**Background**

A national postal operator moves palletised mail through its sorting halls with hand pallet trucks. It will tender for driverless low-lift pallet trucks that drive into a pallet, raise it just clear of the floor and carry it to the next station. Awards weigh price, and the halls' own technicians will look after the trucks. The maker is a steel-fabrication and machining firm.

**Goals**

- Carry 1,000 kg at a load centre of 600 mm from the head. The load's centre may lie 100 mm off, lengthwise and sideways at once.
- Raise the forks by 60 mm within 5 s.
- Travel at 1 m/s, laden, also on gradients of 2 %.
- Stop for people when travelling either way, to ISO 3691-4.
- Work for 4 hours between charges.
- Let a technician with hand tools change a battery, drive unit or lift motor within an hour.

**Constraints**

- Pallets are 850 mm wide and 1,200 mm long, with no bottom boards. Three rows of blocks, each 90 mm wide, leave 100 mm under the deck.
- Trucks park under conveyors with 300 mm of headroom, in bays 1,000 mm wide and 1,850 mm long.
- Mezzanines are passed for 1.27 t a vehicle, so the truck itself may weigh 270 kg at most.
- The existing 48 V, 20 A docks have two sprung brushes, 20 mm wide and 8 mm high, at 110 mm (plus) and 85 mm above the floor. Trucks may arrive 40 mm out sideways.
- Halls are dusty, at 5 to 40 °C, with wet floors near the doors.
- Motors and wearing parts must be obtainable from a second source for ten years.
- Volume is 300 trucks a year, at a price of about €16,000 each.
- All tooling together may cost €30,000, and the maker has two welders for this product.

---

## What the pallet and the load ask for

The pallet leaves 850 − 2 × 90 = 670 mm between its outer blocks and 100 mm under its deck. Two forks, each 180 wide and 600 over both, enter with 35 mm a side. Their tops stand at 90 mm, so a lift of 60 carries the pallet 50 clear of the floor.

With the load 100 mm off sideways, one fork takes 310/420 of it: 7.2 kN, or 7.4 kN with its own cap. That case sizes the lift, the legs and the tip wheels.

## Choosing the layout

| Choice | Option | At the brief's limits | Result |
|---|---|---|---|
| Carrying | Counterbalanced head, 690 long, front axle 75 behind its face | 1,000 × 675 / 270 = 2,500 kg of counterweight | Far over 270 kg |
| | Wheels in the fork tips | No counterweight | Chosen |
| Driving | One steered wheel, upright motor | Wheel 150 + motor 150 = 300 high before any bracket or cover | No headroom left |
| | Two driven wheels, steering by their speeds | Motors lie flat | Chosen |
| Lifting | Raise the whole head | The skirts' lower edge rises from 35 to 95 | Feet get under it |
| | Upright jacks in the forks | 65 between leg floor and cap, for 60 of stroke plus a nut | Does not fit |
| | Plain swinging arms | The cap moves 58 lengthwise | Drags the pallet from its stop |
| | Arms guided by stays | The cap rises straight | Chosen |

The battery lies between the legs, with a lift drive in line with each fork and the wheels outside.

## Lifting from a flat start

Each fork has two pairs of 100 mm arms. A 50 mm stay runs from the leg to the middle of each arm and makes its upper pin rise in a straight line. A ball screw pulls the arms' lower pins through two drawbars.

- **Thrust:** the arms start at 19°. A centred load asks for 5.05 kN × cot 19.3° = 14.4 kN. The off-centre load asks for 21 kN, or about 24 with friction.
- **Motor:** 400 W, 1.27 N m, through 15:1 and a 5 mm lead. It gives 2π × 1.27 × 15 × 0.94 × 0.9 / 0.005 = 20 kN continuously. The driver allows 26 kN briefly, which is also the thrust bearings' rating.
- **Time:** 58 mm of pull is 173 motor turns, or 3.5 s at 3,000 rpm.
- **Stays:** the worst one carries 2.68 kN / sin 19.3° = 8.1 kN.

The screw runs 17 mm above the pins, so the drawbars also press the nut's yoke down. Two bronze shoes take that force into the leg's floor.

Two motors need no shaft across the battery bay. Their absolute encoders let the control keep the forks level.

## Grip at the head, clearance under the nose

At rated load each drive wheel carries 2.3 kN and each tip caster 3.7 kN. The worst off-centre load puts 5.9 kN on one tip caster, which is rated 7.8.

A 750 W motor with a 20:1 hub reducer gives 2.39 × 20 × 0.92 = 44 N m a wheel. On 150 mm wheels that makes 1,170 N together. A 2 % gradient with 2 % rolling drag asks for 1,230 × 9.81 × 0.04 = 480 N. Speed is 150 rpm × 0.471 m = 1.18 m/s.

Each drive unit slides on ground rods under two nests of springs. Their preload is 2 × (67 × 15 + 21 × 16) = 2.7 kN, above the rated wheel load, so the head's underside then keeps its 12 mm. The worst off-centre load puts 3.3 kN on one wheel, and the head sinks there by about 3 mm. Two casters in the head hang 8 mm clear and only catch it if it leans.

## Legs, frame and covers

A leg is two 10 mm plates standing on an 8 mm floor. With the load 100 mm toward the head and 100 mm sideways, it bends by 2.87 kN × 606 mm = 1.74 kN m. At the rear lift station, where the floor is slotted, that gives about 73 MPa in the plates' upper edges, and the screw's pull adds a smaller part.

Plates cut by laser need no tooling. The thrust plate's tenons locate it in the leg, which saves the two welders fixture work. An injection mould for the cover would exceed the whole tooling budget, so the cover is vacuum-formed, with 3° of draft.

| Pieces | Material | Process and what it asks |
|---|---|---|
| Frame plates, 6 to 12 | S355 | Laser, MIG; lift seats milled in one set-up after welding |
| Fork caps, skirts, tower, 3 to 5 | S235 | Laser, bend or roll; bend radii at corners |
| Lugs, arms, stays, drawbars | S355 | Laser from 12, ground to 11.5, reamed in jigs |
| Lift pins | 42CrMo4 | Turned, hardened, ground |
| Nut yoke, thrust block | C45 | Milled; bores and face threads in one set-up |
| Wheel rim; tyre | C45; TPU | Turned; moulded onto the rim |
| Guide blocks | Aluminium 6061-T6 | Milled |
| Yoke shoes | Phosphor bronze | Milled |
| Shell | ABS, 3 | Vacuum-formed, routed |
| Charging block; contacts | Acetal; copper | Milled; laser-cut |

A steel heel plate between the forks stops the pallet 10 mm short of the ABS.

## Seeing people both ways

A laser scanner on a low tower looks over the head, and a multi-beam sensor looks out of each fork tip. On dry floors the truck stops from 1.18 m/s in 0.12 + 1.18² / (2 × 1.7) = 0.53 m, inside a 0.9 m field. The tip sensors' field is only 0.4 m long, so travel forks first is held to 0.3 m/s. A contact edge runs round the front and both flanks, 16 mm ahead of the shell.

That edge alone guards docking, and has 13 mm of give left once it switches. At 0.1 m/s the truck would run on 10 mm in the first 0.1 s, and the last 3 would ask for 1.7 m/s², or a friction of about 0.4. Docking must therefore be held to 0.05 m/s, where the model still allows 0.1: 8 mm are then left, which ask for 0.05² / (2 × 0.008) = 0.16 m/s², or a friction of about 0.04, and a wet floor gives that too.

## Bought parts, power and cables

Motors have 60 and 80 mm flanges. Ball nut, bearings and bushes have standard sizes. The battery is 48 V, 24 Ah: 1,150 Wh, or 290 W on average over 4 hours. The truck's charging contacts are 116 long, to suit its sideways error at the dock.

There are no hoses. Leads to the tips lie in a steel duct on each leg's floor, rise behind the caster and pass above its wheels in clips. Leads to the sprung motors arch freely.

## Building and opening it

1. Weld the frame, mill the lift seats, then drill and coat.
2. Fit casters, ducts and leg sensors.
3. Build each lift whole on a bench, lower it into its leg and screw it down. Fit its motor and cap.
4. Fit the electronics, then lower the drive units onto their rods; add springs and top plates.
5. Fit battery and tower, then the skirts and cover.

For service the cover comes off first. The battery then lifts out once the tower's bridge is unscrewed, and a drive unit lifts off its rods after its top plate. A lift motor comes out only after the drive unit behind it.

## Check against the brief

- **1,000 kg, 100 mm off both ways:** not shown. The lift then works above its continuous rating at the start of the stroke, and needs about 24 of its 26 kN on an estimated friction. Before release that friction must be measured, with stronger thrust bearings if it proves higher, and the legs' welds worked out for fatigue.
- **60 mm within 5 s:** met, 3.5 s plus ramps.
- **1 m/s, 2 % gradient:** met head first, 1.18 m/s. Missed forks first, at 0.3. Before release the buyer must say whether that will do for entering and setting down pallets, with all longer runs driven head first; if not, tip sensors with a longer field must be found.
- **People, ISO 3691-4:** missed head first for a person lying flat, since the scanner's plane, 215 mm up, passes over the standard's 200 mm test body. Before release a second safety scanner must be added that looks out through the head's front, in a plane that cuts this body; its place has to be worked out, and it adds to the price. The rest is to be tested, above all on wet floors: a laden stop asks the tyres for a friction of about 0.4 head first, and more forks first. Release also waits for a braking ramp set to the friction measured on wet floors. The field ahead of the head, and the time after which the brakes drop in any case, must be lengthened to match, so the truck will brake for people from further off. The model still lacks the second scanner, the slower docking, these changes to braking and field, and any tip sensors with a longer field.
- **4 hours:** not shown. Laden travel at 1 m/s takes 1,230 × 9.81 × 0.02 = 240 W at the wheels, of 290 W, before losses and electronics. The buyer must name the duty, and the battery be sized for it.
- **One-hour changes:** to be tested.
- **Pallet:** met, 35 mm a side and 10 under the deck. Pallets with only 600 between their outer blocks do not fit.
- **Bay and headroom:** met, 1,640 × 882 × 258 mm in 1,850 × 1,000 × 300.
- **270 kg:** met on an estimate of 230 kg; to be weighed.
- **Docks:** met in height and width. The contacts at 110 and 85 mm are 12 high for brushes of 8, and 116 long for 20 + 2 × 40 = 100. They lie 17 mm behind the contact edge, so the brushes' reach is to be tested.
- **Dust, wet floors, 5 to 40 °C:** to be tested; the drive bearings are sealed and mudguards cover the tyres.
- **Second source:** to be tested with suppliers. Motors, bearings and ball nuts have standard sizes; hub reducers and tip casters still need a second supplier qualified.
- **300 a year, tooling €30,000, price €16,000:** not costed, nor are the welding hours set against two welders; both must be done before release. Laser-cut plate, the formed cover, two motor sizes and catalogue drives serve these aims.

Weak spots that stay open:

- The 60 mm tip wheels suit smooth floors. Laden, I do not expect them to climb a 5 mm sill from a creep. The buyer must say what sills lie on the routes; these then need ramps, or the truck larger tip wheels.
- Swinging the laden tip casters round takes an estimated 1.1 kN m times the friction, against 1.4 from the tyres. With the load 100 mm toward the tips both come to 1.2, so casters with a longer trail must be found.
- If a lift is driven onto its low stop at 26 kN, the bearing cover reaches its yield and its screws are pried. The cover must become thicker than its 8 mm, or the driver must limit the push; then that needs a test.

design.py (build123d, millimetres) builds the pieces and their assembly, and ends with product, the parts list, where each made piece names the folder of its shop programs. Its other words: bodies: what moves as one, the first standing still; joins: how the copies of a body hold; joints: a tree, each at 0 in the pose drawn; stops: copies that meet at the end of a range; loops: pins that close a linkage; couples: gears, screws, belts and cables; rolls: how it runs on the floor; springs: their two ends; cables: drawn only; order: each copy with the way it comes from, and how far; show: about six seconds of the product at work; along: threaded on before the wire is fixed; carries: the load of its use; yearly: how many are made in a year; spec: the ratings, loads, sizes and flows of such a product; drives: what moves each axis; tools: tool points with their payload. Part 1 of 4:

FILE: design.py
"""Low pallet AGV for 1000 kg: a flat head on two sprung drive wheels, and two forks whose caps rise by 60.

X runs across, Y toward the fork tips, Z up; the origin lies on the floor under the head's rear face.
"""

import functools
import math

from build123d import *


def sin(degrees):
    return math.sin(math.radians(degrees))


def cos(degrees):
    return math.cos(math.radians(degrees))


def tan(degrees):
    return math.tan(math.radians(degrees))


def four(x, y):
    """The corners of a hole pattern about the origin."""
    return [(i * x, j * y) for i in (-1, 1) for j in (-1, 1)]


def ring(diameter, count, first=0):
    """Points on a bolt circle."""
    return [(diameter / 2 * cos(first + k * 360 / count), diameter / 2 * sin(first + k * 360 / count)) for k in range(count)]


SIDES = (-1, 1)
PITCH = {3: 0.5, 4: 0.7, 5: 0.8, 6: 1.0, 8: 1.25, 12: 1.75}
CLEAR = {3: 3.4, 4: 4.5, 5: 5.5, 6: 6.6, 8: 9.0}
LEAD_IN, SIDE_PLAY = 0.5, 0.5
EDGE_BREAK = 0.4  # where a hand or a lead meets the cut edges of fork caps, leg plates and skirts; smaller plates are tumbled

# Shell
HEAD_LENGTH, HEAD_HALF, HEAD_TAPER, CORNER_RADIUS = 464, 429, 6, 140
REAR_HALF, REAR_CUT, REAR_BLEND = 300, 55, 60
SHELL_BOTTOM, SHELL_TOP, SHELL_WALL, SHELL_DRAFT = 102, 194, 3, 3
BROW_Y, BROW_RADIUS, BROW_SLOPE = -235, 400, 9
CROWN_START, CROWN_RADIUS, SHOULDER_RADIUS, REAR_RADIUS = 245, 900, 20, 8
SHELL_SCREWS = ((-76, 134), (-148, 107.5), (-289, 107.5))  # Y and Z on each flank
SHELL_HOLE, SHELL_FLOAT, WASHER_T = 6, 2.7, 0.8  # its screws are only snugged onto rubber washers, and its holes leave it 1 each way
RUBBER_D, RUBBER_T = 12, 3
NOTCH_TOP, NOTCH_HALF, NOTCH_FLARE = 127, 105, 20
STOP_X, STOP_Y, STOP_THREAD = 294, -28, 16

# Top panel and corner lamps
PANEL_REAR, PANEL_FRONT, PANEL_HALF, PANEL_TAPER, PANEL_RADIUS = -2, -425, 218, 2, 90
PANEL_T, PANEL_GAP, SILL_Z = 3, 1, 189
TRAY_T, TRAY_LEDGE, TRAY_REAR, BOND = 3, 13, -13, 0.1
REST_SIZE, REST_T, REST_X, REST_Y = (60, 8, 2), 4, 70, -170  # six rubber strips on the frame carry the tray
REST_Z = SHELL_TOP - SHELL_WALL - TRAY_T - REST_T + 0.5
BUTTON_X, BUTTON_Y, BUTTON_THREAD = 84, -163, 19
SOUND_SLOT, SOUND_Y = (88, 5), -231
DISPLAY_Y, DISPLAY_SIZE, DISPLAY_STUDS = -348, (320, 56, 12), four(168, 18)
GAUGE_AT, GAUGE_SIZE = (45, -40), (48, 14)  # the green charge gauge, from the display's middle
LENS_SILL, LENS_GAP, LENS_LAND = 153, 0.2, 1
LENS_EDGE = ((356, -321), (334, -398), (274, -445))  # rear end, middle and tip of its inner edge

# Skirt and charging block
SKIRT_LOW, SKIRT_TOP, SKIRT_T, SKIRT_INSET, SKIRT_REAR = 50, 115, 4, 6, 305
TOE_GAP, TOE_GUARD_END = 35, -96  # under the contact edge the skirt comes down to keep toes from the wheels
SKIRT_SIDE_Y, SKIRT_FRONT_X = (-74, -146), (150, 235)
# One contact edge runs round the front and both flanks, 16 ahead of the shell and 17 ahead of the contacts
EDGE_T, EDGE_HEIGHT, EDGE_Z, EDGE_LEAD_X = 22, 24, 61, 128
TONGUE_TOP = EDGE_Z + EDGE_HEIGHT / 2 + 1
ISOLATOR_Y, ISOLATOR_WINDOW, CHARGE_SOCKET_Y, CHARGE_SOCKET_THREAD = -117, (42, 95, 135), -190, 16  # on the right flank
# The pressed contact edge still stands 6 out from the skirt; the isolator's knob stands 3 out, and the socket's cap 5
ISOLATOR_SHROUD, KNOB_LENGTH, SOCKET_PROUD = 16, 24, 5
SPACER_D, SPACER_LENGTH = 14, 20
CHARGE_HALF, CHARGE_LOW, CHARGE_T = 110, 58, 28
CONTACT_LENGTH, CONTACT_WIDTH, CONTACT_T, CONTACT_PROUD, CONTACT_Z = 116, 12, 10, 1, (110, 85)
CONTACT_SCREW_X, CONTACT_TAPPED, CHARGE_SCREWS = 40, 6.3, [(s * 90, z) for s in SIDES for z in (84, 110)]
POST_D, POST_LENGTH = 8, CHARGE_T - CONTACT_T + CONTACT_PROUD
CONTACT_POSTS = [(side * CONTACT_SCREW_X, z) for side, z in zip(SIDES, CONTACT_Z)]

# Fork caps, 600 overall: for open-bottom pallets from 850 wide, such as 1000 x 1200 of ISO 6780, with 640 or more between their
# outer blocks and 100 under their deck. The 800 Euro pallet takes a narrower truck
FORK_X, FORK_WIDTH, FORK_TOP, FORK_ROOT, FORK_TIP = 210, 180, 90, 4, 1160
CAP_T, CAP_LOW = 5, 18
NOSE_START, NOSE_RADIUS, NOSE_RISE = 1045, 72, 3
CAP_SCREW_X, CAP_SCREW_Y = 65, 53
TIP_WINDOW_ANGLE, TIP_WINDOW_TOP = 44, 68  # open downward, so that the tip sensor's fan is free at every height of the cap
LIFT, PAYLOAD_KG, LOAD_CENTRE = 60, 1000, 600

# Heel: the steel stop for the pallet, between the forks and 10 ahead of the shell
HEEL_HALF, HEEL_LOW, HEEL_TOP, HEEL_T, HEEL_PAD = 112, 20, 178, 8, (40, 24)
HEEL_SCREWS, HEEL_EYE, TOW_THREAD, TOW_Z = [(s * 90, z) for s in SIDES for z in (34, 86)], 26, 12, 86

# Frame
GROUND, BASE_T, FLOOR_T, WALL_T, BULKHEAD_T, FRONT_T = 12, 10, 8, 10, 12, 6
BASE_TOP, FLOOR_TOP = GROUND + BASE_T, GROUND + FLOOR_T
LEG_INSIDE, LEG_TOP, FLOOR_END, WALL_END = 73, 83, 943, 1042
FLOOR_LAP = 4  # the leg plates stand on the floor's edges, and are welded in the corner that is left outside
INNER_X, OUTER_X = FORK_X - LEG_INSIDE - WALL_T, FORK_X + LEG_INSIDE
INNER_END, INNER_TOP, OUTER_END, OUTER_TOP = -238, 164, -153, 135
BULKHEAD_Y, BULKHEAD_TOP = -8, 176
FRONT_Y = -HEAD_LENGTH + SKIRT_INSET + SKIRT_T + SPACER_LENGTH
FRONT_HALF, FRONT_TOP = 255, 130
FRONT_REST_Z = REST_Z + (FRONT_Y + FRONT_T / 2 - BROW_Y) * tan(BROW_SLOPE)
BAR_LENGTH, BAR_WIDTH = 60, 14
CABLE_PORT_X, CABLE_PORT_Z, CABLE_PORT, SLEEVE_D, EDGE_PORT_Z = 60, 52, (36, 13), 10, 104
GUARD_T = 8

# Casters
CASTER_HEIGHT, CASTER_PLATE_T = 75, 4
TIP_PLATE, TIP_CASTER_HOLES = (104, 90), four(42, 35)  # the key passes beside the wheels
HEAD_PLATE, HEAD_PLATE_TURN, HEAD_CASTER_HOLES = (82, 82), 45, ring(92, 4)  # set cornerwise, so that the gusset and its welds pass between the holes
# Laden, each tip carries 3.7 kN of its 7.8, and 5.9 at most with the load 100 off centre. Its four flat treads of cast nylon bear on lines,
# with 48 and 60 MPa at the peak. They turn singly, and swing round for a yaw moment of 7.4 x 3.3 / 30 x 1.3 = 1.1 kN m
# times the friction, where the tyres give 2.3 x 0.62 = 1.4 kN m times the friction
CASTER_WHEEL, CASTER_TRAIL, TIP_TRAIL = 60, 18, 30
TIP_WHEEL_X, TIP_WHEEL_WIDTH, TIP_AXLE = (6, 20.5), 14, 15
TIP_CASTER_Y, HEAD_CASTER_X, HEAD_CASTER_Y = 1015, 355, -95
# The head stands on its drive wheels at every load. Its casters are stabilisers: they catch it if it leans or is overloaded
HEAD_CASTER_RISE = 8
SKIRT_SCREW_Z = HEAD_CASTER_RISE + CASTER_HEIGHT + WALL_T / 2
CASTER_BRIDGE_TOP = SKIRT_SCREW_Z + WALL_T / 2
TIP_BRIDGE_T, TIP_BRIDGE_START, TIP_BRIDGE_END = 8, 960, 1143

# Lift linkage: a stay half as long as the arm makes the arm's upper pin rise straight
STATIONS = (321, 840)
ARM, ARM_LOW, PIVOT_Z, LINK_T = 100, 33, 38, 12
GRIND = 0.25  # lugs and links are cut from plate as thick as their bushes are long, and ground by this on both faces
LINK_GROUND, LINK_FACE = LINK_T - 2 * GRIND, LINK_T - GRIND
ARM_RUN = math.sqrt(ARM**2 - ARM_LOW**2)
ARM_ANGLE = math.degrees(math.asin(ARM_LOW / ARM))
PULL = ARM_RUN - math.sqrt(ARM**2 - (ARM_LOW + LIFT) ** 2)
LUG_X, LUG_HEEL, LUG_SCREW_Y, LUG_TENON, TENON_DEPTH, TENON_PLAY = 19, -64, -36, (-8, 14), 6, 0.2
STAY_X = LUG_X + LINK_T + SIDE_PLAY
ARM_X = STAY_X + LINK_T + SIDE_PLAY
DRAWBAR_X = ARM_X + LINK_T + SIDE_PLAY
PIN_D, KNEE_SEAT, PIN_BODY, PIN_END = 16, 14, 20, 72
JOURNAL, PRESS = PIN_D - 0.04, 0.04
BUSH_OD, EYE, DRAWBAR_HALF = 20, 14, 17
CLIP_X, CLIP_GROOVE, CLIP_T = DRAWBAR_X + LINK_T + 0.2, 12, 1.3  # DIN 6799
CLIP_END = CLIP_X + CLIP_T + 0.05
SADDLE_LENGTH, SADDLE_WIDTH = 130, 15
HOOK_SLIDE, HOOK_T = 13, 10

# Lift drive
SCREW_Z, SCREW_D, SCREW_LEAD, LIFT_RATIO = 55, 25, 5, 15
NUT_Y, NUT_D, NUT_FLANGE_T = 210, 40, 10  # DIN 69051 flange nut
NUT_HOLES = [p for p in ring(51, 8) if abs(p[0]) > 1]
YOKE_T, YOKE_HEIGHT, TRUNNION_DEPTH = 40, 54, 18
DOWEL_D, DOWEL_SEAT, DOWEL_SLIP, DOWEL_HOLE, DOWEL_DEPTH, DOWEL_Y, DOWEL_DROP = 6, 5.98, 6.05, 6.6, 12, 11, 14
THRUST_Y, THRUST_T, THRUST_SCREW_X, THRUST_SCREW_Z = 66, 40, 54, 62
THRUST_PLATE_T, THRUST_TENON, ARCH_X, ARCH = 12, (38, 66), 33, (26, 10)
# On the low stop the screw pushes: two M8 screws close to the tenons hold the block to the thrust plate, in coarse holes of ISO 273
HOLD_BACK_HOLES, HOLD_BACK_HOLE = [(s * 52, sum(THRUST_TENON) / 2) for s in SIDES], 10
# The screw pulls 17 above the pins, so the drawbars press the yoke down with about 1 kN. Two greased shoes take that into the leg's floor.
# Their tracks, the thrust block's seat and the thrust plate's face are milled in one set-up of the welded frame: the nut runs
# within 0.1 of the screw's axis, and is left with 0.26 kN at most across its 10 to 14 kN of pull
SEAT_DEPTH, SEAT_HALF, SEAT_CUTTER = 1.5, 61, 20
SEAT_Z, THRUST_PLATE_Y = FLOOR_TOP - SEAT_DEPTH, THRUST_Y + THRUST_T - SEAT_DEPTH + THRUST_PLATE_T
SHOE_X, SHOE_SIZE, SHOE_T, SHOE_HOLES, SHOE_SUNK = 49, (12, 36), SCREW_Z - YOKE_HEIGHT / 2 - SEAT_Z, [(0, s * 6) for s in SIDES], 0.5
TRACK_ENDS = (NUT_Y - 78, NUT_Y + 20)
BEARING_D, BEARING_OD, BEARING_W, SHOULDER_BORE = 20, 47, 15, 38
COVER_T, COVER_HOLES = 8, four(32, 14)
MOUNT_T, MOUNT_HOLES, MOUNT_DOWELS = 8, four(42, 18), [(s * 42, 0) for s in SIDES]
REDUCER_Y = BULKHEAD_Y - BULKHEAD_T - MOUNT_T
REDUCER_LENGTH, REDUCER_PILOT, REDUCER_HOLES = 72, 40, ring(52, 4, 45)
COUPLING_Y, COUPLING_D, COUPLING_LENGTH, COUPLING_HUB = -18, 40, 66, 25

# Servo motors, IEC 60 and 80 flanges
LIFT_MOTOR = dict(size=60, pilot=50, circle=70, screw=5, shaft=14, out=30, case=78, brake=34, encoder=20)
TRAVEL_MOTOR = dict(size=80, pilot=70, circle=90, screw=6, shaft=19, out=35, case=92, brake=36, encoder=22)
MOTOR_FLANGE_T = 8

# Travel drive; x counts outward from the wheel carrier's outer face
WHEEL_D, WHEEL_WIDTH, TYRE_T, TRACK, WHEEL_Y, TRAVEL_RATIO = 150, 50, 8, 620, -285, 20
WHEEL_GAP, CARRIER_T, CARRIER_TOP = 2, 12, 49
CARRIER_X = TRACK / 2 - WHEEL_WIDTH / 2 - WHEEL_GAP
HUB_D, HUB_LENGTH, HUB_FLANGE_D, HUB_FACE, HUB_HOLES, RIM_WEB = 96, 84, 120, 21, ring(108, 8, 22.5), 10
SPINDLE_HOLES = [(s * 48, 0) for s in SIDES]
BOUNCE, BUFFER_D, BUFFER_BORE, BUFFER_T = 20, 32, 16.5, 4
ROD_X, ROD_Y, POST_X, POST_Y = 23, 104, -29, 62
RODS = [(ROD_X, s * ROD_Y) for s in SIDES] + [(POST_X, s * POST_Y) for s in SIDES]
BLOCK_WIDTH, BLOCK_HEIGHT, BLOCK_HOLES, SPIGOT_D, SPIGOT_HEIGHT = 46, 30, four(16, 8), 28, 14
BLOCK_Z = BASE_TOP + BUFFER_T
# A wheel's load grows with the payload from 0.75 to 2.3 kN, and to 2.77 in a laden stop. Two nests of springs, 67 + 21 N/mm each, and the
# unit's weight hold it on its buffers up to 2.8 kN, so the nose keeps its 12; in a stop with the load 100 nearer the head it keeps 10,
# and 8 as it swings. Where the floor twists by 3 the high wheel gives way, and leaves the other 1.3 kN.
# Only a blow reaches the bump stops: there the wires bear half their strength, and the springs, ground flat, are 7 and 6 from solid (EN 13906).
# The tyres reach 9 below the plane of the four casters, where the top of a 3 % ramp asks for 6
SPRING_WIRE, SPRING_OD, SPRING_COILS, SPRING_FREE, SPRING_FITTED = 7, 44, 7.25, 107, 92
INNER_WIRE, INNER_OD, INNER_COILS, INNER_FREE = 4, 27, 10, 90  # wound left-handed, so that the coils can't interlock
# On the free springs, the seats are 8 onto their rods and the plate's four screws 11 into theirs; the screws wind the last 16 on and off
SPRING_SEAT_T, SPRING_SEAT_LENGTH, SPRING_SEAT_SLEEVE, SPRING_SEAT_BORE, ROD_THREAD = 4, 24, 18.5, 16.2, 29
INNER_FITTED = SPRING_FITTED - SPIGOT_HEIGHT - SPRING_SEAT_T
SPRING_PLATE_Z, SPRING_PLATE_T = BLOCK_Z + BLOCK_HEIGHT + SPRING_FITTED, 8
MUDGUARD_T, MUDGUARD_SCREW_X = 2, 39

# Sensor tower
TOWER_HALF, TOWER_REAR, TOWER_SIDE_END, TOWER_TOP, TOWER_T = 35, -14, -86, 258, 3
ROOF_REAR, ROOF_FRONT = -10, -168
CHEEK_LENGTH, CHEEK_ROOT_DEPTH, CHEEK_TIP_DEPTH, CHEEK_RADIUS = 72, 20, 6, 3
FOOT_HALF, FOOT_FRONT, FOOT_T = 39, -173, 5
SCANNER_Y, SCANNER_D = -121, 66
CAMERA_Y, CAMERA_Z = -43, 232
CAMERA_WIDTH = 59  # between two rubber washers, which take up the tower's scatter
SCANNER_HOLES, TOWER_SCREWS = four(16, 16), [(s * 22, y) for s in SIDES for y in (-34, -76)]
BRIDGE_T, BRIDGE_SCREW_Y = 5, (-40, -110)

# Electrics
PACK_SIZE, PACK_Y, PAD_SIZE, PAD_T = (242, 206, 136), -129, (40, 84, 4), 8
MOUNT_HEIGHT, SHELF_T = 10, 6
SHELF_TOP = BASE_TOP + MOUNT_HEIGHT + SHELF_T
SHELF_MOUNTS = [(s * x, y) for s in SIDES for x, y in ((100, -262), (48, -415), (228, -344))]
BOARD_SIZE, BOARD_RADIUS, BOARD_SCREW_HOLE, BOARD_Y, BOARD_LIFT = (170, 84, 1.6), 3, 3.2, -292, 8
BOARD_HOLES = [(x, y) for x in (-79, 0, 79) for y in (-36, 36)]
# The board's keyed sockets, with a different housing for each pin-out, from left to right: the row toward the forks, then the other
SOCKET_PITCH, SOCKET_ROW = 14.5, 27
SOCKET_ROWS = (
    ("left tip lamp", "left low limit", "left high limit", "left pallet sensor", "pack", "right pallet sensor", "right high limit", "right low limit", "right tip lamp"),
    ("safety relay", "left drivers", "left corner lamp", "left button", "computer", "charge relay", "right button", "right corner lamp", "right drivers", "supply"),
)
SOCKETS = {name: ((k - (len(row) - 1) / 2) * SOCKET_PITCH, way * SOCKET_ROW) for way, row in zip((1, -1), SOCKET_ROWS) for k, name in enumerate(row)}
DUCT_START, DUCT_END, DUCT_WIDTH, DUCT_HEIGHT, DUCT_FLANGE, DUCT_T = 262, 925, 18, 7, 9, 1
DUCT_SCREWS = [(s * 14, y) for s in SIDES for y in (275, 600, 790)]
# Two P-clips under the tip bridge carry each tip lead past the caster, above its wheels
P_CLIP_X, P_CLIP_Y, P_CLIP_REACH, P_CLIP_LOOP, P_CLIP_T, P_CLIP_WIDTH = 63.5, (975, 1050), 7.5, 5, 2, 8
P_CLIP_SCREWS = [(s * P_CLIP_X, y) for s in SIDES for y in P_CLIP_Y]
DRIVER_X, DRIVER_Y = 47, -116
LIMITS = ((ARCH_X, NUT_Y + 16), (-ARCH_X, NUT_Y - PULL - 16))
TIP_LAMP_Y, TIP_SENSOR_Y, TIP_EYE_Z = 1088, 1132, 58
PALLET_SENSOR_X, PALLET_SENSOR_Z = 24, 52  # they face the pallet's centre block
RELAY_X, RELAY_Y, FLANGE_T = 350, -119, 3
ON_BULKHEAD = {"Brake chopper": (-200, 132), "Converter": (200, 132)}  # it takes their heat
# Units on ears, drawn as envelopes of their kind: body (x, y, z), and the holes of their M4 screws
UNITS = {
    "Driver": ((26, 116, 90), [(0, -64), (0, 64)]),
    "Computer": ((100, 68, 48), four(56, 24)),
    "Charge relay": ((30, 44, 36), [(0, -28), (0, 28)]),
    "Distribution block": ((84, 48, 24), [(-48, 0), (48, 0)]),
    "Contactor": ((52, 52, 52), [(0, -33), (0, 33)]),
    "Precharge relay": ((30, 44, 36), [(0, -28), (0, 28)]),
    "Brake chopper": ((72, 50, 32), [(-42, 0), (42, 0)]),
    "Isolator": ((40, 56, 40), [(-24, -10), (24, -10)]),
    "Fuse": ((24, 52, 34), [(0, -32), (0, 32)]),
    "Converter": ((72, 50, 32), [(-42, 0), (42, 0)]),
    "Safety relay": ((76, 60, 32), [(-44, 0), (44, 0)]),
    "Tip lamp": ((56, 18, 22), [(-34, 0), (34, 0)]),
    "Tip sensor": ((30, 22, 26), [(-21, 0), (21, 0)]),
    "Pallet sensor": ((24, 16, 7), [(0, -14), (0, 14)]),
}
ON_SHELF = {"Computer": (-172, -389), "Charge relay": (-76, -380), "Distribution block": (0, -366), "Contactor": (112, -376), "Precharge relay": (172, -380), "Fuse": (224, -387)}

UP, DOWN, FORE, AFT, LEFT, RIGHT = (0, 0, 1), (0, 0, -1), (0, 1, 0), (0, -1, 0), (-1, 0, 0), (1, 0, 0)
PLUG_LENGTH = 8
# Keyed plugs of each unit: where they stand, the way they point, and their width
PLUGS = {
    "Driver": [((0, y, 90), UP, 11) for y in (-45, -27, -9, 9)] + [((x, y, 90), UP, 8) for x in (-6, 6) for y in (27, 45)],
    "Computer": [((x, 24, 48), UP, 9) for x in (-15, 3, 21, 39)],
    "Charge relay": [((0, y, 36), UP, 10) for y in (-15, 0, 15)],
    "Precharge relay": [((0, y, 36), UP, 8) for y in (-15, 0, 15)],
    "Brake chopper": [((0, -15, 32), UP, 11), ((24, -15, 32), UP, 7)],
    "Distribution block": [((x, y, 24), UP, 11) for y in (12, -12) for x in (-32, -16, 0, 16, 32)] + [((24, 0, 24), UP, 6)],
    "Contactor": [((-14, -6, 52), UP, 12), ((14, -6, 52), UP, 12), ((0, 17, 52), UP, 8)],
    "Isolator": [((x, y, 40), UP, width) for y, width in ((19, 12), (-4, 8)) for x in (11, -11)] + [((0, -19, 40), UP, 7)],
    "Fuse": [((0, y, 34), UP, 12) for y in (18, -18)] + [((x, y, 34), UP, 8) for x, y in ((-6, 5), (6, 5), (0, -6))],
    "Converter": [((x, -15, 32), UP, 9) for x in (-24, -6, 12)],
    "Safety relay": [((x, y, 32), UP, 8) for y in (21, 7, -7, -21) for x in (-30, -15, 0, 15, 30)][1:],
    "Tip lamp": [((-21, 0, 22), UP, 7)],
    "Tip sensor": [((0, 4, 26), UP, 7)],
    "Pallet sensor": [((12, 0, 4), RIGHT, 6)],
    "Limit switch": [((0, -14, 3.5), AFT, 5)],
    "Pack": [((x, -103, 108), AFT, w) for x, w in ((60, 13), (24, 13), (-40, 8))],
    "Scanner": [((x, y, PLUG_LENGTH), DOWN, 8) for x, y in ring(11, 3, -90)],
    "Camera": [((0, -15, 0), AFT, 7)],
    "Display": [((0, 28, -7), FORE, 8)],
    "Stop button": [((0, 0, -24), DOWN, 8)],
    "Push button": [((x, 1, -20), AFT, 5) for x in (-3, 3)],
    "Corner lamp": [((0, 0, -4), DOWN, 6)],
    "Cable lug": [((-11, 0, 1), UP, 8)],
    "Contact edge": [((s * EDGE_LEAD_X, -HEAD_LENGTH + SKIRT_INSET, 0), FORE, 5) for s in SIDES],
    "Charging socket": [((0, y, -18), DOWN, 6) for y in (3.5, -3.5)],
}


# ---- Features that many pieces share


def at(origin, z=UP, x=None):
    """A place whose z axis points the given way."""
    return Location(Plane(origin, x_dir=x, z_dir=z))


def upright(x, y=0, z=0):
    """A place for a plate that stands lengthwise: its x is Y, its y is Z, and it is thick toward +X."""
    return at((x, y, z), RIGHT, FORE)


def crosswise(x, y, z=0):
    """A place for a plate that stands across: its x is X, its y is Z, and it is thick toward -Y."""
    return at((x, y, z), AFT, RIGHT)


def both_halves(half):
    """An outline from its right half."""
    return [*half, *[(-x, y) for x, y in reversed(half)]]


def cut_holes(points, d):
    with Locations(*points):
        Circle(d / 2, mode=Mode.SUBTRACT)


def turned(*profile):
    """A solid of revolution about Z, from (radius, z) corners."""
    with BuildPart() as p:
        with BuildSketch(Plane.XZ):
            Polygon(*profile, align=None)
        revolve(axis=Axis.Z)
    return p.part


def sink(tool, places):
    """Cuts a hole, drawn from z = 0 downward, at each place."""
    with Locations(*places):
        add(tool, mode=Mode.SUBTRACT)


def blind(d, depth, core, extra, mouth=0.0):
    """A blind tapped or reamed hole, with the drill's core and point below it."""
    lip = [(d / 2 + mouth, 0), (d / 2, -mouth)] if mouth else [(d / 2, 0)]
    return turned((0, 0), *lip, (d / 2, -depth), *[(core / 2, -depth)] * bool(extra), (core / 2, -depth - extra), (0, -depth - extra - core / 2 / tan(59)))


def tapped(size, depth):
    return blind(size, depth, size - PITCH[size], 2 * PITCH[size])


def seat(d, depth):
    """A reamed or bored through hole with a lead-in."""
    return turned((0, 0), (d / 2 + LEAD_IN, 0), (d / 2, -LEAD_IN), (d / 2, -depth), (0, -depth))


def countersunk(size, depth, sunk=0.0):
    """For ISO 10642."""
    r, top = CLEAR[size] / 2, 1.12 * size + sunk
    return turned((0, 0), (top, 0), (r, r - top), (r, -depth), (0, -depth))


def plain(d, depth):
    return turned((0, 0), (d / 2, 0), (d / 2, -depth), (0, -depth))


def bent(points, radii, t):
    """The section of a bent strip: one face runs through the points, and the metal lies to its left."""
    with BuildSketch() as s:
        with BuildLine():
            FilletPolyline(*points, radius=radii)
            offset(amount=t, side=Side.LEFT)
        make_face()
    return s.sketch


def add_plugs(plugs):
    for point, way, width in plugs:
        with Locations(at(point, way)):
            Cylinder(width / 2, PLUG_LENGTH, align=(Align.CENTER, Align.CENTER, Align.MIN))
            Box(width / 2 + 0.8, 2, PLUG_LENGTH - 2, align=(Align.MIN, Align.CENTER, Align.MIN))


def add_key(d, start, length, play=0.0, mode=Mode.ADD):
    """A DIN 6885 key along a shaft on Z, or its way in a hub."""
    width = {14: 5, 19: 6}[d]
    with Locations((0, 0, start)):
        Box(width + play, d / 2 + 0.4 * width + 4 * play, length, align=(Align.CENTER, Align.MIN, Align.MIN), mode=mode)


# ---- The head's outer body


def flank(y, inset=0.0):
    """X of the head's flank at the shell's lower edge."""
    return HEAD_HALF + (y + REAR_CUT) * tan(HEAD_TAPER) - inset / cos(HEAD_TAPER)


REAR_ANGLE = math.degrees(math.atan2(REAR_CUT, HEAD_HALF - REAR_HALF))


def rear_cut(x, inset=0.0):
    """Y of the cut-off rear corner."""
    return -(x - REAR_HALF) * tan(REAR_ANGLE) - inset / cos(REAR_ANGLE)


def rear_corner(inset):
    """Where the cut-off corner meets the flank."""
    y = rear_cut(flank(0, inset), inset) / (1 + tan(HEAD_TAPER) * tan(REAR_ANGLE))
    return flank(y, inset), y


def on_flank(side, y, z):
    """A place on the shell's flank, facing out."""
    out = (side * cos(HEAD_TAPER) * cos(SHELL_DRAFT), -sin(HEAD_TAPER) * cos(SHELL_DRAFT), sin(SHELL_DRAFT))
    return at((side * flank(y, (z - SHELL_BOTTOM) * tan(SHELL_DRAFT)), y, z), out)


def facing_out(side, y, z, inset=0.0):
    """An upright place on the flank's outline, or that far inside it."""
    return at((side * flank(y, inset), y, z), (side * cos(HEAD_TAPER), -sin(HEAD_TAPER), 0), (sin(HEAD_TAPER), side * cos(HEAD_TAPER), 0))


def on_crown(x, y):
    """A place on the shell's crowned top, beside the panel."""
    lean = math.degrees(math.asin((abs(x) - CROWN_START) / CROWN_RADIUS))
    return Location((x, y, SHELL_TOP - CROWN_RADIUS * (1 - cos(lean))), (0, math.copysign(lean, x), 0))


def on_brow(y, depth=0.0):
    """A place on the sloping front of the top, or that far under it."""
    return Location((0, y, SHELL_TOP + (y - BROW_Y) * tan(BROW_SLOPE)), (BROW_SLOPE, 0, 0)) * Pos(0, 0, -depth)


@functools.cache
def under_top(depth):
    """All that lies deeper than this under the crowned top."""
    reach, r = 220, CROWN_RADIUS - depth
    rim = SHELL_TOP - CROWN_RADIUS + math.sqrt(r**2 - reach**2)
    with BuildPart() as p:
        with BuildLine(Plane.YZ) as spine:
            FilletPolyline((80, SHELL_TOP), (BROW_Y, SHELL_TOP), (BROW_Y - 280, SHELL_TOP - 280 * tan(BROW_SLOPE)), radius=BROW_RADIUS)
        with BuildSketch(Plane.XZ.offset(-80)):
            with BuildLine():
                left, right = (RadiusArc((s * CROWN_START, SHELL_TOP - depth), (s * (CROWN_START + reach), rim), s * r) for s in SIDES)
                Line(left @ 0, right @ 0)
                Polyline(right @ 1, (CROWN_START + reach, 40), (-CROWN_START - reach, 40), left @ 1)
            make_face()
        sweep(path=spine.line)
    return p.part


def border(faces):
    return [e for f in faces for e in f.edges() if sum(e in g.edges() for g in faces) == 1]


@functools.cache
def hull(depth=0, low=SHELL_BOTTOM):
    """The head as one solid, or what lies that deep inside it."""
    inset = depth / cos(SHELL_DRAFT) - (SHELL_BOTTOM - low) * tan(SHELL_DRAFT)
    with BuildPart() as p:
        with BuildSketch(Plane.XY.offset(low)) as plan:
            Polygon(*both_halves([(flank(-HEAD_LENGTH + inset, inset), -HEAD_LENGTH + inset), (flank(60, inset), 60)]), align=None)
            fillet(plan.vertices().group_by(Axis.Y)[0], CORNER_RADIUS - inset)
        extrude(amount=130, taper=SHELL_DRAFT)
        add(under_top(depth), mode=Mode.INTERSECT)
        top = [f for f in p.faces() if f.normal_at().Z > 0.8]
        fillet([e for e in border(top) if e.bounding_box().min.Y < 40], SHOULDER_RADIUS - depth)
        with BuildSketch(Plane.XY.offset(low)) as plan:
            wide = HEAD_HALF + 100
            Polygon(*both_halves([(wide, -HEAD_LENGTH - 100), (wide, rear_cut(wide, inset)), (REAR_HALF - inset * tan(REAR_ANGLE / 2), -inset)]), align=None)
            fillet(plan.vertices().group_by(Axis.Y)[-1], REAR_BLEND - inset)
        extrude(amount=130, taper=SHELL_DRAFT, mode=Mode.INTERSECT)
        rear = [f for f in p.faces() if f.normal_at().Y > 0.8]
        fillet([e for e in border(rear) if e.bounding_box().max.Z > low + 1], REAR_RADIUS - depth)
    return p.part


def panel_outline(grow=0.0, rear=20):
    """The top panel in plan."""
    front = PANEL_FRONT - grow
    with BuildSketch() as s:
        Polygon(*both_halves([(PANEL_HALF + grow + y * tan(PANEL_TAPER), y) for y in (front, rear)]), align=None)
        fillet(s.vertices().group_by(Axis.Y)[0], PANEL_RADIUS + grow)
    return s.sketch


def lens_window(side):
    """The corner lamp's window in plan; it runs out past the flank and the front."""
    rear, middle, tip = ((side * x, y) for x, y in LENS_EDGE)
    beyond = -HEAD_LENGTH - 12
    with BuildSketch() as s:
        with BuildLine():
            ThreePointArc(rear, middle, tip)
            Polyline(tip, (tip[0], beyond), (side * HEAD_HALF, beyond), (side * HEAD_HALF, rear[1] - 12), rear)
        make_face()
        fillet([v for v in s.vertices() if abs(v.X) < HEAD_HALF and v.Y > beyond], 5)
    return s.sketch


def notch_outline(shrink=0.0, low=SHELL_BOTTOM - 12):
    """The shell's notch round the charging block, seen from the front."""
    top = NOTCH_TOP - shrink
    with BuildSketch() as s:
        Polygon(*both_halves([(NOTCH_HALF - shrink + (top - z) * tan(NOTCH_FLARE), z) for z in (low, top)]), align=None)
        fillet(s.vertices().group_by(Axis.Y)[-1], 6)
    return s.sketch


# ---- Covers


def cut_isolator_window():
    """Through the skirt's top and the shell's rim, so that fingers reach the knob."""
    width, low, top = ISOLATOR_WINDOW
    with BuildSketch(Plane(facing_out(1, ISOLATOR_Y, (low + top) / 2, SKIRT_INSET))) as s:
        Rectangle(width, top - low)
    extrude(s.sketch, 10, both=True, mode=Mode.SUBTRACT)


def make_shell():
    with BuildPart() as p:
        add(hull())
        add(hull(SHELL_WALL, SHELL_BOTTOM - 10), mode=Mode.SUBTRACT)
        extrude(panel_outline(PANEL_GAP).moved(Pos(0, 0, SILL_Z)), 20, dir=UP, mode=Mode.SUBTRACT)
        extrude(panel_outline(PANEL_GAP, -40).moved(Pos(0, 0, LENS_SILL)), 50, dir=UP, mode=Mode.SUBTRACT)
        for side in SIDES:
            extrude(lens_window(side).moved(Pos(0, 0, LENS_SILL)), 40, dir=UP, mode=Mode.SUBTRACT)
        extrude(notch_outline().moved(crosswise(0, -HEAD_LENGTH + 10)), 20, dir=AFT, mode=Mode.SUBTRACT)
        sink(plain(STOP_THREAD + 0.5, 8), [on_crown(s * STOP_X, STOP_Y) * Pos(0, 0, 2) for s in SIDES])
        sink(plain(SHELL_HOLE, 8), [on_flank(s, *SHELL_SCREWS[0]) * Pos(0, 0, 2) for s in SIDES])
        # The lower screws sit in notches that are open at the rim
        with BuildSketch(*[Plane(facing_out(s, y, z - SHELL_HOLE)) for s in SIDES for y, z in SHELL_SCREWS[1:]]):
            SlotCenterToCenter(2 * SHELL_HOLE, SHELL_HOLE, rotation=90)
        extrude(amount=8, both=True, mode=Mode.SUBTRACT)
        cut_isolator_window()
    return p.part


def brow_sheet(depth, t, grow, rear):
    """A sheet that follows the top, cut square to its slope along the panel's outline."""
    with BuildPart() as p:
        bend = BROW_Y + depth * tan(BROW_SLOPE / 2)
        section = bent([(rear, SHELL_TOP - depth), (bend, SHELL_TOP - depth), (bend - 240, SHELL_TOP - depth - 240 * tan(BROW_SLOPE))], BROW_RADIUS - depth, t)
        extrude(section.moved(upright(0)), CROWN_START, both=True)
        along_slope = on_brow(PANEL_FRONT) * Pos(0, -PANEL_FRONT, 0)
        extrude(panel_outline(grow, 40).moved(along_slope), 60, both=True, mode=Mode.INTERSECT)
    return p.part


def cut_panel_openings():
    """For the tower, the two push buttons and the sounder."""
    with BuildSketch() as s:
        RectangleRounded(2 * (FOOT_HALF + PANEL_GAP), 2 * (PANEL_GAP - FOOT_FRONT), 9)
        with Locations(*[(side * BUTTON_X, BUTTON_Y) for side in SIDES]):
            Circle(BUTTON_THREAD / 2 + 0.25)
    extrude(s.sketch.moved(Pos(0, 0, SHELL_TOP)), 10, both=True, mode=Mode.SUBTRACT)
    with BuildSketch() as s:
        SlotOverall(*SOUND_SLOT)
    extrude(s.sketch.moved(Location((0, SOUND_Y, SHELL_TOP), (BROW_SLOPE / 2, 0, 0))), 12, both=True, mode=Mode.SUBTRACT)


def make_top_panel():
    with BuildPart() as p:
        add(brow_sheet(0, PANEL_T, 0, PANEL_REAR))
        cut_panel_openings()
    return p.part


def make_panel_tray():
    """Bonded under the shell's opening; it carries the panel and the display."""
    depth = SHELL_WALL + BOND
    with BuildPart() as p:
        add(brow_sheet(depth, TRAY_T, TRAY_LEDGE, TRAY_REAR))
        cut_panel_openings()
        with BuildSketch(Plane(on_brow(DISPLAY_Y))):
            RectangleRounded(DISPLAY_SIZE[0] - 6, DISPLAY_SIZE[1] - 6, 3)
            with Locations(GAUGE_AT):
                RectangleRounded(*GAUGE_SIZE, 3)
            with Locations(*DISPLAY_STUDS):
                Circle(1.5)
        extrude(amount=-10, mode=Mode.SUBTRACT)
    return p.part


def make_right_lens():
    """A solid light guide that stands on the window's sill."""
    with BuildPart() as p:
        with BuildSketch(Plane.XY.offset(LENS_SILL + BOND)):
            add(lens_window(1))
            offset(amount=-LENS_GAP)
        extrude(amount=40)
        add(hull(), mode=Mode.INTERSECT)
        # Its outer edge keeps a land instead of running out to nothing
        extrude(section(hull(), Plane.XY.offset(LENS_SILL + LENS_LAND), mode=Mode.PRIVATE), 40, both=True, mode=Mode.INTERSECT)
    return p.part


def make_left_lens():
    with BuildPart() as p:
        add(mirror(make_right_lens(), Plane.YZ, mode=Mode.PRIVATE))
    return p.part


def skirt_line(inset):
    """Corners of the right skirt's face, from the middle of the front round to the fork."""
    front = -HEAD_LENGTH + inset
    return [(1, front), (flank(front, inset), front), rear_corner(inset), (SKIRT_REAR, rear_cut(SKIRT_REAR, inset))]


def on_skirt(side, y, z=SKIRT_SCREW_Z):
    return facing_out(side, y, z, SKIRT_INSET)


def on_skirt_front(x, z=SKIRT_SCREW_Z):
    return crosswise(x, -HEAD_LENGTH + SKIRT_INSET, z)


def plain_skirt():
    """The right half. Its tongue runs under the charging block, and backs the contact edge there."""
    with BuildPart() as p:
        section = bent(skirt_line(SKIRT_INSET), (CORNER_RADIUS - SKIRT_INSET, 2 * SKIRT_T), SKIRT_T)
        extrude(section.moved(Pos(0, 0, TOE_GAP)), SKIRT_TOP - TOE_GAP, dir=UP)
        with Locations(on_skirt_front(0, TONGUE_TOP)):
            Box(2 * CHARGE_HALF + 4, SKIRT_TOP, 20, align=(Align.CENTER, Align.MIN, Align.CENTER), mode=Mode.SUBTRACT)
        with Locations(on_skirt(1, TOE_GUARD_END, SKIRT_LOW)):
            Box(200, SKIRT_LOW, 400, align=(Align.MIN, Align.MAX, Align.CENTER), mode=Mode.SUBTRACT)
        sink(plain(CLEAR[5], SKIRT_T), [on_skirt(1, y) for y in SKIRT_SIDE_Y] + [on_skirt_front(x) for x in SKIRT_FRONT_X])
        sink(plain(CLEAR[8], SKIRT_T), [on_skirt_front(EDGE_LEAD_X, EDGE_Z)])
        sink(plain(4, 12), [on_flank(1, y, z) for y, z in SHELL_SCREWS[1:]])
    return p.part


def bent_skirt(side):
    """A half as it comes from the brake; the right one has the isolator's window and the charging socket's hole."""
    with BuildPart() as p:
        add(plain_skirt() if side > 0 else mirror(plain_skirt(), Plane.YZ, mode=Mode.PRIVATE))
        if side > 0:
            cut_isolator_window()
            sink(plain(CHARGE_SOCKET_THREAD + 0.5, SKIRT_T), [on_skirt(1, CHARGE_SOCKET_Y)])
    return p.part


def open_edges(skirt):
    """The cut faces that a hand meets, each with its long edges: the lower rim, its step, the rear end and the window."""
    across = lambda edge: abs(edge.length - SKIRT_T) < 0.001
    cut = [f for f in skirt.faces().filter_by(GeomType.PLANE) if any(map(across, f.edges()))]
    return {f: [e for e in f.edges() if not across(e)] for f in cut if f.normal_at().Z < -0.5 or abs(f.center().X) > SKIRT_REAR - SKIRT_T and f.center().Z < SKIRT_TOP - 1}


def dressed_skirt(side):
    with BuildPart() as p:
        add(bent_skirt(side))
        chamfer([e for edges in open_edges(p.part).values() for e in edges], EDGE_BREAK)
    return p.part


def make_right_skirt():
    return dressed_skirt(1)


def make_left_skirt():
    return dressed_skirt(-1)


def collar(d, bore, length):
    with BuildPart() as p:
        add(turned((bore / 2, 0), (d / 2 - LEAD_IN, 0), (d / 2, LEAD_IN), (d / 2, length - LEAD_IN), (d / 2 - LEAD_IN, length), (bore / 2, length)))
    return p.part


def make_spacer():
    return collar(SPACER_D, CLEAR[5], SPACER_LENGTH)


def make_contact_post():
    """Carries the charging current through the block, so that the lug is clamped on metal."""
    return collar(POST_D, CLEAR[4], POST_LENGTH)


def make_charging_block():
    top = NOTCH_TOP - 1.5
    with BuildPart() as p:
        with BuildSketch() as s:
            shoulder = NOTCH_HALF - 1.5
            Polygon(*both_halves([(CHARGE_HALF, CHARGE_LOW), (CHARGE_HALF, top - (CHARGE_HALF - shoulder) / tan(NOTCH_FLARE)), (shoulder, top)]), align=None)
            fillet(s.vertices(), 6)
            cut_holes([(-x, z) for x, z in CONTACT_POSTS], CLEAR[4])
            cut_holes(CONTACT_POSTS, POST_D + 0.2)
        extrude(amount=CHARGE_T)
        with BuildSketch(Plane.XY.offset(CHARGE_T)):
            with Locations(*[(0, z) for z in CONTACT_Z]):
                SlotOverall(CONTACT_LENGTH + 0.5, CONTACT_WIDTH + 0.5)
        extrude(amount=CONTACT_PROUD - CONTACT_T, mode=Mode.SUBTRACT)
        with Locations((0, TONGUE_TOP + 0.5, SPACER_LENGTH)):  # a rebate, on which the skirts' tongues bear
            Box(3 * CHARGE_HALF, TONGUE_TOP, CHARGE_T, align=(Align.CENTER, Align.MAX, Align.MIN), mode=Mode.SUBTRACT)
        sink(tapped(5, 16), [at((x, z, 0), DOWN) for x, z in CHARGE_SCREWS])
    return p.part


def make_charging_contact():
    with BuildPart() as p:
        with BuildSketch():
            SlotOverall(CONTACT_LENGTH, CONTACT_WIDTH)
        extrude(amount=CONTACT_T)
        sink(tapped(4, CONTACT_TAPPED), [at((side * CONTACT_SCREW_X, 0, 0), DOWN) for side in SIDES])
    return p.part


# ---- Sensor tower


def make_tower_housing():
    with BuildPart() as p:
        section = bent([(TOWER_HALF, TOWER_SIDE_END), (TOWER_HALF, TOWER_REAR), (-TOWER_HALF, TOWER_REAR), (-TOWER_HALF, TOWER_SIDE_END)], 2 * TOWER_T, TOWER_T)
        extrude(section.moved(Pos(0, 0, SHELL_TOP)), TOWER_TOP - TOWER_T - SHELL_TOP, dir=UP)
        sink(plain(CLEAR[4], TOWER_T), [at((s * TOWER_HALF, CAMERA_Y, CAMERA_Z), (s, 0, 0)) for s in SIDES])
        with BuildSketch(Plane(crosswise(0, TOWER_REAR, CAMERA_Z))):
            SlotOverall(42, 18)  # the camera's window
        extrude(amount=TOWER_T, mode=Mode.SUBTRACT)
    return p.part


def make_tower_roof():
    half = TOWER_HALF + 1
    with BuildPart() as p:
        with BuildSketch() as s:
            with BuildLine():
                rear = ThreePointArc((-half, ROOF_REAR - 5), (0, ROOF_REAR), (half, ROOF_REAR - 5))
                front = ThreePointArc((-half, ROOF_FRONT + 6), (0, ROOF_FRONT), (half, ROOF_FRONT + 6))
                Line(rear @ 0, front @ 0)
                Line(rear @ 1, front @ 1)
            make_face()
            fillet(s.vertices(), 3)
        extrude(amount=TOWER_T)
    return p.part


def make_tower_cheek():
    """Carries the roof out from the housing's side, above the scanner's window, so that nothing stands in its fan."""
    with BuildPart() as p:
        with BuildSketch() as s:
            Polygon((0, 0), (-CHEEK_LENGTH, 0), (-CHEEK_LENGTH, -CHEEK_TIP_DEPTH), (0, -CHEEK_ROOT_DEPTH), align=None)
            fillet(s.vertices().group_by(Axis.X)[0].sort_by(Axis.Y)[0], CHEEK_RADIUS)
        extrude(amount=TOWER_T)
    return p.part


def make_tower_foot():
    with BuildPart() as p:
        with BuildSketch():
            with Locations((0, (ROOF_REAR + FOOT_FRONT) / 2)):
                RectangleRounded(2 * FOOT_HALF, ROOF_REAR - FOOT_FRONT, 8)
            cut_holes(TOWER_SCREWS, 5)
            cut_holes([(x, SCANNER_Y + y) for x, y in SCANNER_HOLES], CLEAR[4])
            cut_holes([(0, SCANNER_Y)], 24)
            cut_holes([(0, TOWER_SIDE_END + 10)], 18)
        extrude(amount=FOOT_T)
    return p.part


def make_sensor_bridge():
    """Spans the inner leg plates, carries the tower and holds the pack down."""
    half, rear, front = INNER_X + WALL_T, BRIDGE_SCREW_Y[0] + 16, BRIDGE_SCREW_Y[1] - 12
    with BuildPart() as p:
        with BuildSketch() as s:
            Polygon(*both_halves([(FOOT_HALF + 6, TOWER_SIDE_END - 6), (FOOT_HALF + 30, front), (half, front), (half, rear)]), align=None)
            fillet(s.vertices(), 5)
            cut_holes([(side * (INNER_X + WALL_T / 2), y) for side in SIDES for y in BRIDGE_SCREW_Y], CLEAR[4])
            cut_holes(TOWER_SCREWS, CLEAR[5])
        extrude(amount=BRIDGE_T)
    return p.part


def make_pack_pad():
    """Foam, squeezed by a quarter or more round the pack."""
    with BuildPart() as p:
        with BuildSketch():
            RectangleRounded(*PAD_SIZE)
        extrude(amount=PAD_T)
    return p.part


def make_tray_rest():
    """Rubber, on the frame's top edges: what presses on the panel goes into the frame, not into the tray's bond."""
    with BuildPart() as p:
        with BuildSketch():
            RectangleRounded(*REST_SIZE)
        extrude(amount=REST_T)
    return p.part

# ---- Frame: one MIG weldment with fillets of 5; no bead lies in the way of the lifts


def make_base_plate():
    ear, well = CARRIER_X + ROD_X + 17, CARRIER_X - CARRIER_T - 3
    front = FRONT_Y - 4
    with BuildPart() as p:
        with BuildSketch() as s:
            Polygon(*both_halves([
                (FRONT_HALF + 6, front), (ear, WHEEL_Y - ROD_Y - 12), (ear, WHEEL_Y - 70), (well, WHEEL_Y - 70), (well, WHEEL_Y + 70), (ear, WHEEL_Y + 70),
                (ear, WHEEL_Y + ROD_Y + 20), (OUTER_X + WALL_T, WHEEL_Y + ROD_Y + 20), (OUTER_X + WALL_T, BULKHEAD_Y)]), align=None)
            fillet([v for v in s.vertices() if v.Y < BULKHEAD_Y - 1], 6)
            cut_holes([(side * FORK_X + k * DRIVER_X + x, DRIVER_Y + y) for side in SIDES for k in SIDES for x, y in UNITS["Driver"][1]], 4)
            cut_holes(SHELF_MOUNTS, 4)
        extrude(amount=BASE_T)
        sink(countersunk(8, BASE_T), [at((side * (CARRIER_X + x), WHEEL_Y + y, 0), DOWN) for side in SIDES for x, y in RODS])
    return p.part


def make_bulkhead():
    slot = (INNER_X - 0.1, INNER_X + WALL_T + 0.1)
    with BuildPart() as p:
        with BuildSketch():
            Polygon(*both_halves([
                (slot[0], BASE_TOP), (slot[0], LEG_TOP), (slot[1], LEG_TOP), (slot[1], BASE_TOP), (OUTER_X, BASE_TOP),
                (OUTER_X, OUTER_TOP), (OUTER_X - 15, OUTER_TOP), (OUTER_X - 50, BULKHEAD_TOP),
                (REST_X + REST_SIZE[0], BULKHEAD_TOP), (REST_X + REST_SIZE[0] / 2 + 2, REST_Z)]), align=None)
            cut_holes([(x + u, z + v) for name, (x, z) in ON_BULKHEAD.items() for u, v in UNITS[name][1]], 4)
            for side in SIDES:
                cut_holes([(side * FORK_X, SCREW_Z)], COUPLING_D + 5)
                cut_holes([(side * FORK_X + x, SCREW_Z + z) for x, z in MOUNT_HOLES], 6)
                cut_holes([(side * PALLET_SENSOR_X + x, PALLET_SENSOR_Z + z) for x, z in UNITS["Pallet sensor"][1]], 4)
                with Locations(*[(side * FORK_X + k * CABLE_PORT_X, CABLE_PORT_Z) for k in SIDES]):
                    SlotOverall(*CABLE_PORT, rotation=90, mode=Mode.SUBTRACT)
        extrude(amount=BULKHEAD_T)
        sink(seat(DOWEL_SLIP, BULKHEAD_T), [Pos(side * FORK_X + x, SCREW_Z + z, BULKHEAD_T) for side in SIDES for x, z in MOUNT_DOWELS])
    return p.part


def leg_plate(end, step, *top):
    """A leg's upright plate; it runs on into the head, and stands on the base plate there. top: the corners of its upper edge in the head."""
    low, high = THRUST_TENON
    with BuildSketch() as s:
        Polygon((BULKHEAD_Y, FLOOR_TOP), (WALL_END - 25, FLOOR_TOP), (WALL_END, FLOOR_TOP + 6), (WALL_END, LEG_TOP), (step, LEG_TOP), *top,
                (end, top[-1][1] - 20), (end, BASE_TOP), (BULKHEAD_Y, BASE_TOP), align=None)
        with Locations((THRUST_PLATE_Y, (low + high) / 2)):
            Rectangle(THRUST_PLATE_T + 1, high - low + 2 * TENON_PLAY, align=(Align.MAX, Align.CENTER), mode=Mode.SUBTRACT)
    return s.sketch


def make_inner_leg_plate():
    step, half = BULKHEAD_Y - BULKHEAD_T, REST_SIZE[0] / 2 + 2
    horn = [(REST_Y + half + 8, INNER_TOP), (REST_Y + half, REST_Z), (REST_Y - half, REST_Z), (REST_Y - half - 8, INNER_TOP)]
    with BuildPart() as p:
        with BuildSketch():
            add(leg_plate(INNER_END, step, (step, INNER_TOP), *horn, (INNER_END + 20, INNER_TOP)))
            cut_holes([(BULKHEAD_Y + SLEEVE_D / 2, PALLET_SENSOR_Z)], SLEEVE_D)
        extrude(amount=WALL_T)
        sink(tapped(4, 12), [at((y, INNER_TOP, WALL_T / 2), FORE) for y in BRIDGE_SCREW_Y])
    return p.part


def make_outer_leg_plate():
    with BuildPart() as p:
        extrude(leg_plate(OUTER_END, BULKHEAD_Y, (BULKHEAD_Y, OUTER_TOP), (OUTER_END + 20, OUTER_TOP)), WALL_T, dir=UP)
    return p.part


def floor_seats():
    """The thrust block's seat, which ends at the thrust plate's face, and the tracks of the yoke's shoes."""
    start, end = TRACK_ENDS
    with BuildSketch() as s:
        with Locations((0, THRUST_Y + THRUST_T)):
            RectangleRounded(2 * SEAT_HALF + SEAT_CUTTER, THRUST_T + 2, SEAT_CUTTER / 2, align=(Align.CENTER, Align.MAX))
        with Locations(*[(side * SHOE_X, (start + end) / 2) for side in SIDES]):
            SlotCenterToCenter(end - start, SEAT_CUTTER, rotation=90)
    return s.sketch


def make_leg_floor():
    lugs = [(s * (LUG_X + LINK_T / 2), y) for s in SIDES for y in STATIONS]
    with BuildPart() as p:
        with BuildSketch():
            with Locations((0, BULKHEAD_Y)):
                Rectangle(2 * (LEG_INSIDE + FLOOR_LAP), FLOOR_END - BULKHEAD_Y, align=(Align.CENTER, Align.MIN))
            cut_holes([(s * THRUST_SCREW_X, THRUST_Y + THRUST_T / 2) for s in SIDES], 6)
            cut_holes(DUCT_SCREWS, 3)
            cut_holes([(x, y + k) for x, y in LIMITS for k in (-9, 9)], 3)
            with Locations(*[(x, y + LUG_TENON[0]) for x, y in lugs]):
                Rectangle(LINK_GROUND + 2 * TENON_PLAY, LUG_TENON[1] - LUG_TENON[0] + 2 * TENON_PLAY, align=(Align.CENTER, Align.MIN), mode=Mode.SUBTRACT)
        extrude(amount=FLOOR_T)
        extrude(floor_seats().moved(Pos(0, 0, FLOOR_T)), SEAT_DEPTH, dir=DOWN, mode=Mode.SUBTRACT)
        sink(countersunk(6, FLOOR_T), [at((x, y + LUG_SCREW_Y, 0), DOWN) for x, y in lugs])
    return p.part


def make_thrust_plate():
    """Takes the ball screw's pull from the thrust block on one milled face, and its push by two screws; its tenons are plug-welded in both leg plates."""
    (low, high), tenon, way = THRUST_TENON, LEG_INSIDE + TENON_DEPTH, SCREW_D + 7
    with BuildPart() as p:
        with BuildSketch():
            Polygon(*both_halves([(LEG_INSIDE, FLOOR_TOP), (LEG_INSIDE, low), (tenon, low), (tenon, high), (LEG_INSIDE, high), (LEG_INSIDE, LEG_TOP - 3)]), align=None)
            with Locations((0, LEG_TOP)):
                SlotCenterToCenter(2 * (LEG_TOP - SCREW_Z), way, rotation=90, mode=Mode.SUBTRACT)
            with Locations(*[(side * ARCH_X, FLOOR_TOP) for side in SIDES]):
                RectangleRounded(ARCH[0], 2 * ARCH[1], 5, mode=Mode.SUBTRACT)
            cut_holes(HOLD_BACK_HOLES, HOLD_BACK_HOLE)
        extrude(amount=THRUST_PLATE_T)
        with BuildSketch(Plane.XZ):
            with Locations((0, THRUST_PLATE_T - SEAT_DEPTH + SEAT_CUTTER / 2)):
                SlotCenterToCenter(2 * SEAT_HALF, SEAT_CUTTER)
        extrude(amount=-LEG_TOP, mode=Mode.SUBTRACT)
    return p.part


def make_stop_bar():
    """Keeps the pack in its bay."""
    with BuildPart() as p:
        with BuildSketch():
            Rectangle(BAR_WIDTH, BAR_LENGTH, align=(Align.MIN, Align.MIN))
        extrude(amount=WALL_T)
    return p.part


def make_root_guard():
    """Fills the step under the shell's edge, where the rising cap would catch a finger."""
    with BuildPart() as p:
        with BuildSketch():
            Rectangle(FORK_WIDTH - 2 * CAP_T, SHELL_BOTTOM - LEG_TOP - 2, align=(Align.CENTER, Align.MIN))
        extrude(amount=GUARD_T)
    return p.part


def make_heel_pad():
    with BuildPart() as p:
        with BuildSketch():
            RectangleRounded(*HEEL_PAD, 3)
            Circle(4, mode=Mode.SUBTRACT)
        extrude(amount=WALL_T)
    return p.part


def make_heel_plate():
    """The pallet's centre block and deck stop here, lowered or raised. The pallet sensors look through it, and a towing eye screws into it."""
    with BuildPart() as p:
        with BuildSketch():
            with Locations((0, (HEEL_LOW + HEEL_TOP) / 2)):
                RectangleRounded(2 * HEEL_HALF, HEEL_TOP - HEEL_LOW, 10)
            cut_holes([(side * PALLET_SENSOR_X, PALLET_SENSOR_Z) for side in SIDES], HEEL_EYE)
            cut_holes([(0, TOW_Z)], TOW_THREAD)
        extrude(amount=HEEL_T)
        sink(countersunk(8, HEEL_T), [Pos(x, z, HEEL_T) for x, z in HEEL_SCREWS])
    return p.part


def make_tip_bridge():
    with BuildPart() as p:
        with BuildSketch() as s:
            Polygon(*both_halves([(LEG_INSIDE, TIP_BRIDGE_START), (LEG_INSIDE, WALL_END), (52, TIP_LAMP_Y + 12), (30, TIP_BRIDGE_END)]), align=None)
            fillet([v for v in s.vertices() if v.Y > WALL_END + 1], 8)
            cut_holes([(x, TIP_CASTER_Y + y) for x, y in TIP_CASTER_HOLES], 8)
            cut_holes([(x, TIP_LAMP_Y) for x, _ in UNITS["Tip lamp"][1]] + [(x, TIP_SENSOR_Y) for x, _ in UNITS["Tip sensor"][1]], 4)
            cut_holes(P_CLIP_SCREWS, 3)
        extrude(amount=TIP_BRIDGE_T)
    return p.part


def isolator_place():
    """On the right caster bridge, with its shroud just behind the skirt, and its foot clear of the gusset's weld."""
    face = on_skirt(1, ISOLATOR_Y, CASTER_BRIDGE_TOP) * Pos(0, 0, -SKIRT_T - 1 - ISOLATOR_SHROUD - UNITS["Isolator"][0][1] / 2)
    return Location(face.position, (0, 0, 90 - HEAD_TAPER))


def make_caster_bridge():
    """The right one; turned over, it is the left one."""
    inset, root = SKIRT_INSET + SKIRT_T, OUTER_X + WALL_T
    with BuildPart() as p:
        with BuildSketch() as s:
            corner = rear_corner(inset)
            Polygon((root, OUTER_END), (flank(OUTER_END, inset), OUTER_END), corner, (root + 14, rear_cut(root + 14, inset + 1)), (root, rear_cut(root + 14, inset + 1)), align=None)
            fillet(s.vertices().sort_by(Axis.X)[-1], 8)
            cut_holes([(HEAD_CASTER_X + x, HEAD_CASTER_Y + y) for x, y in HEAD_CASTER_HOLES], 8)
            cut_holes([(RELAY_X + x, RELAY_Y + y) for x, y in UNITS["Safety relay"][1]], 4)
            cut_holes([tuple((isolator_place() * Pos(x, y)).position)[:2] for x, y in UNITS["Isolator"][1]], 4)
        extrude(amount=WALL_T / 2, both=True)
        sink(tapped(5, 11), [Pos(0, 0, -SKIRT_SCREW_Z) * on_skirt(1, y) * Pos(0, 0, -SKIRT_T) for y in SKIRT_SIDE_Y])
    return p.part


def gusset_place(side):
    """Its origin lies on the shell's outer face, at the upper screw."""
    return at(on_flank(side, *SHELL_SCREWS[0]).position, (-sin(HEAD_TAPER), -side * cos(HEAD_TAPER), 0), (side * cos(HEAD_TAPER), -sin(HEAD_TAPER), 0))


def make_gusset():
    """Braces the caster bridge, and ends in a pad for the shell."""
    y, z = SHELL_SCREWS[0]
    root = -(on_flank(1, y, z).position.X - OUTER_X - WALL_T) / cos(HEAD_TAPER) + WALL_T / 2 * tan(HEAD_TAPER)
    foot, pad = CASTER_BRIDGE_TOP - z, -(SHELL_WALL + SHELL_FLOAT) / cos(SHELL_DRAFT)
    with BuildPart() as p:
        with BuildSketch():
            Polygon((root, foot), (-14, foot), (-14, -14), (pad + 8 * tan(SHELL_DRAFT), -8), (pad - 8 * tan(SHELL_DRAFT), 8), (-30, 8), (-45, -6), (root, -6), align=None)
        extrude(amount=WALL_T / 2, both=True)
        sink(tapped(4, 10), [at((0, 0, 0), (cos(SHELL_DRAFT), sin(SHELL_DRAFT), 0)) * Pos(0, 0, -SHELL_WALL - SHELL_FLOAT)])
    return p.part
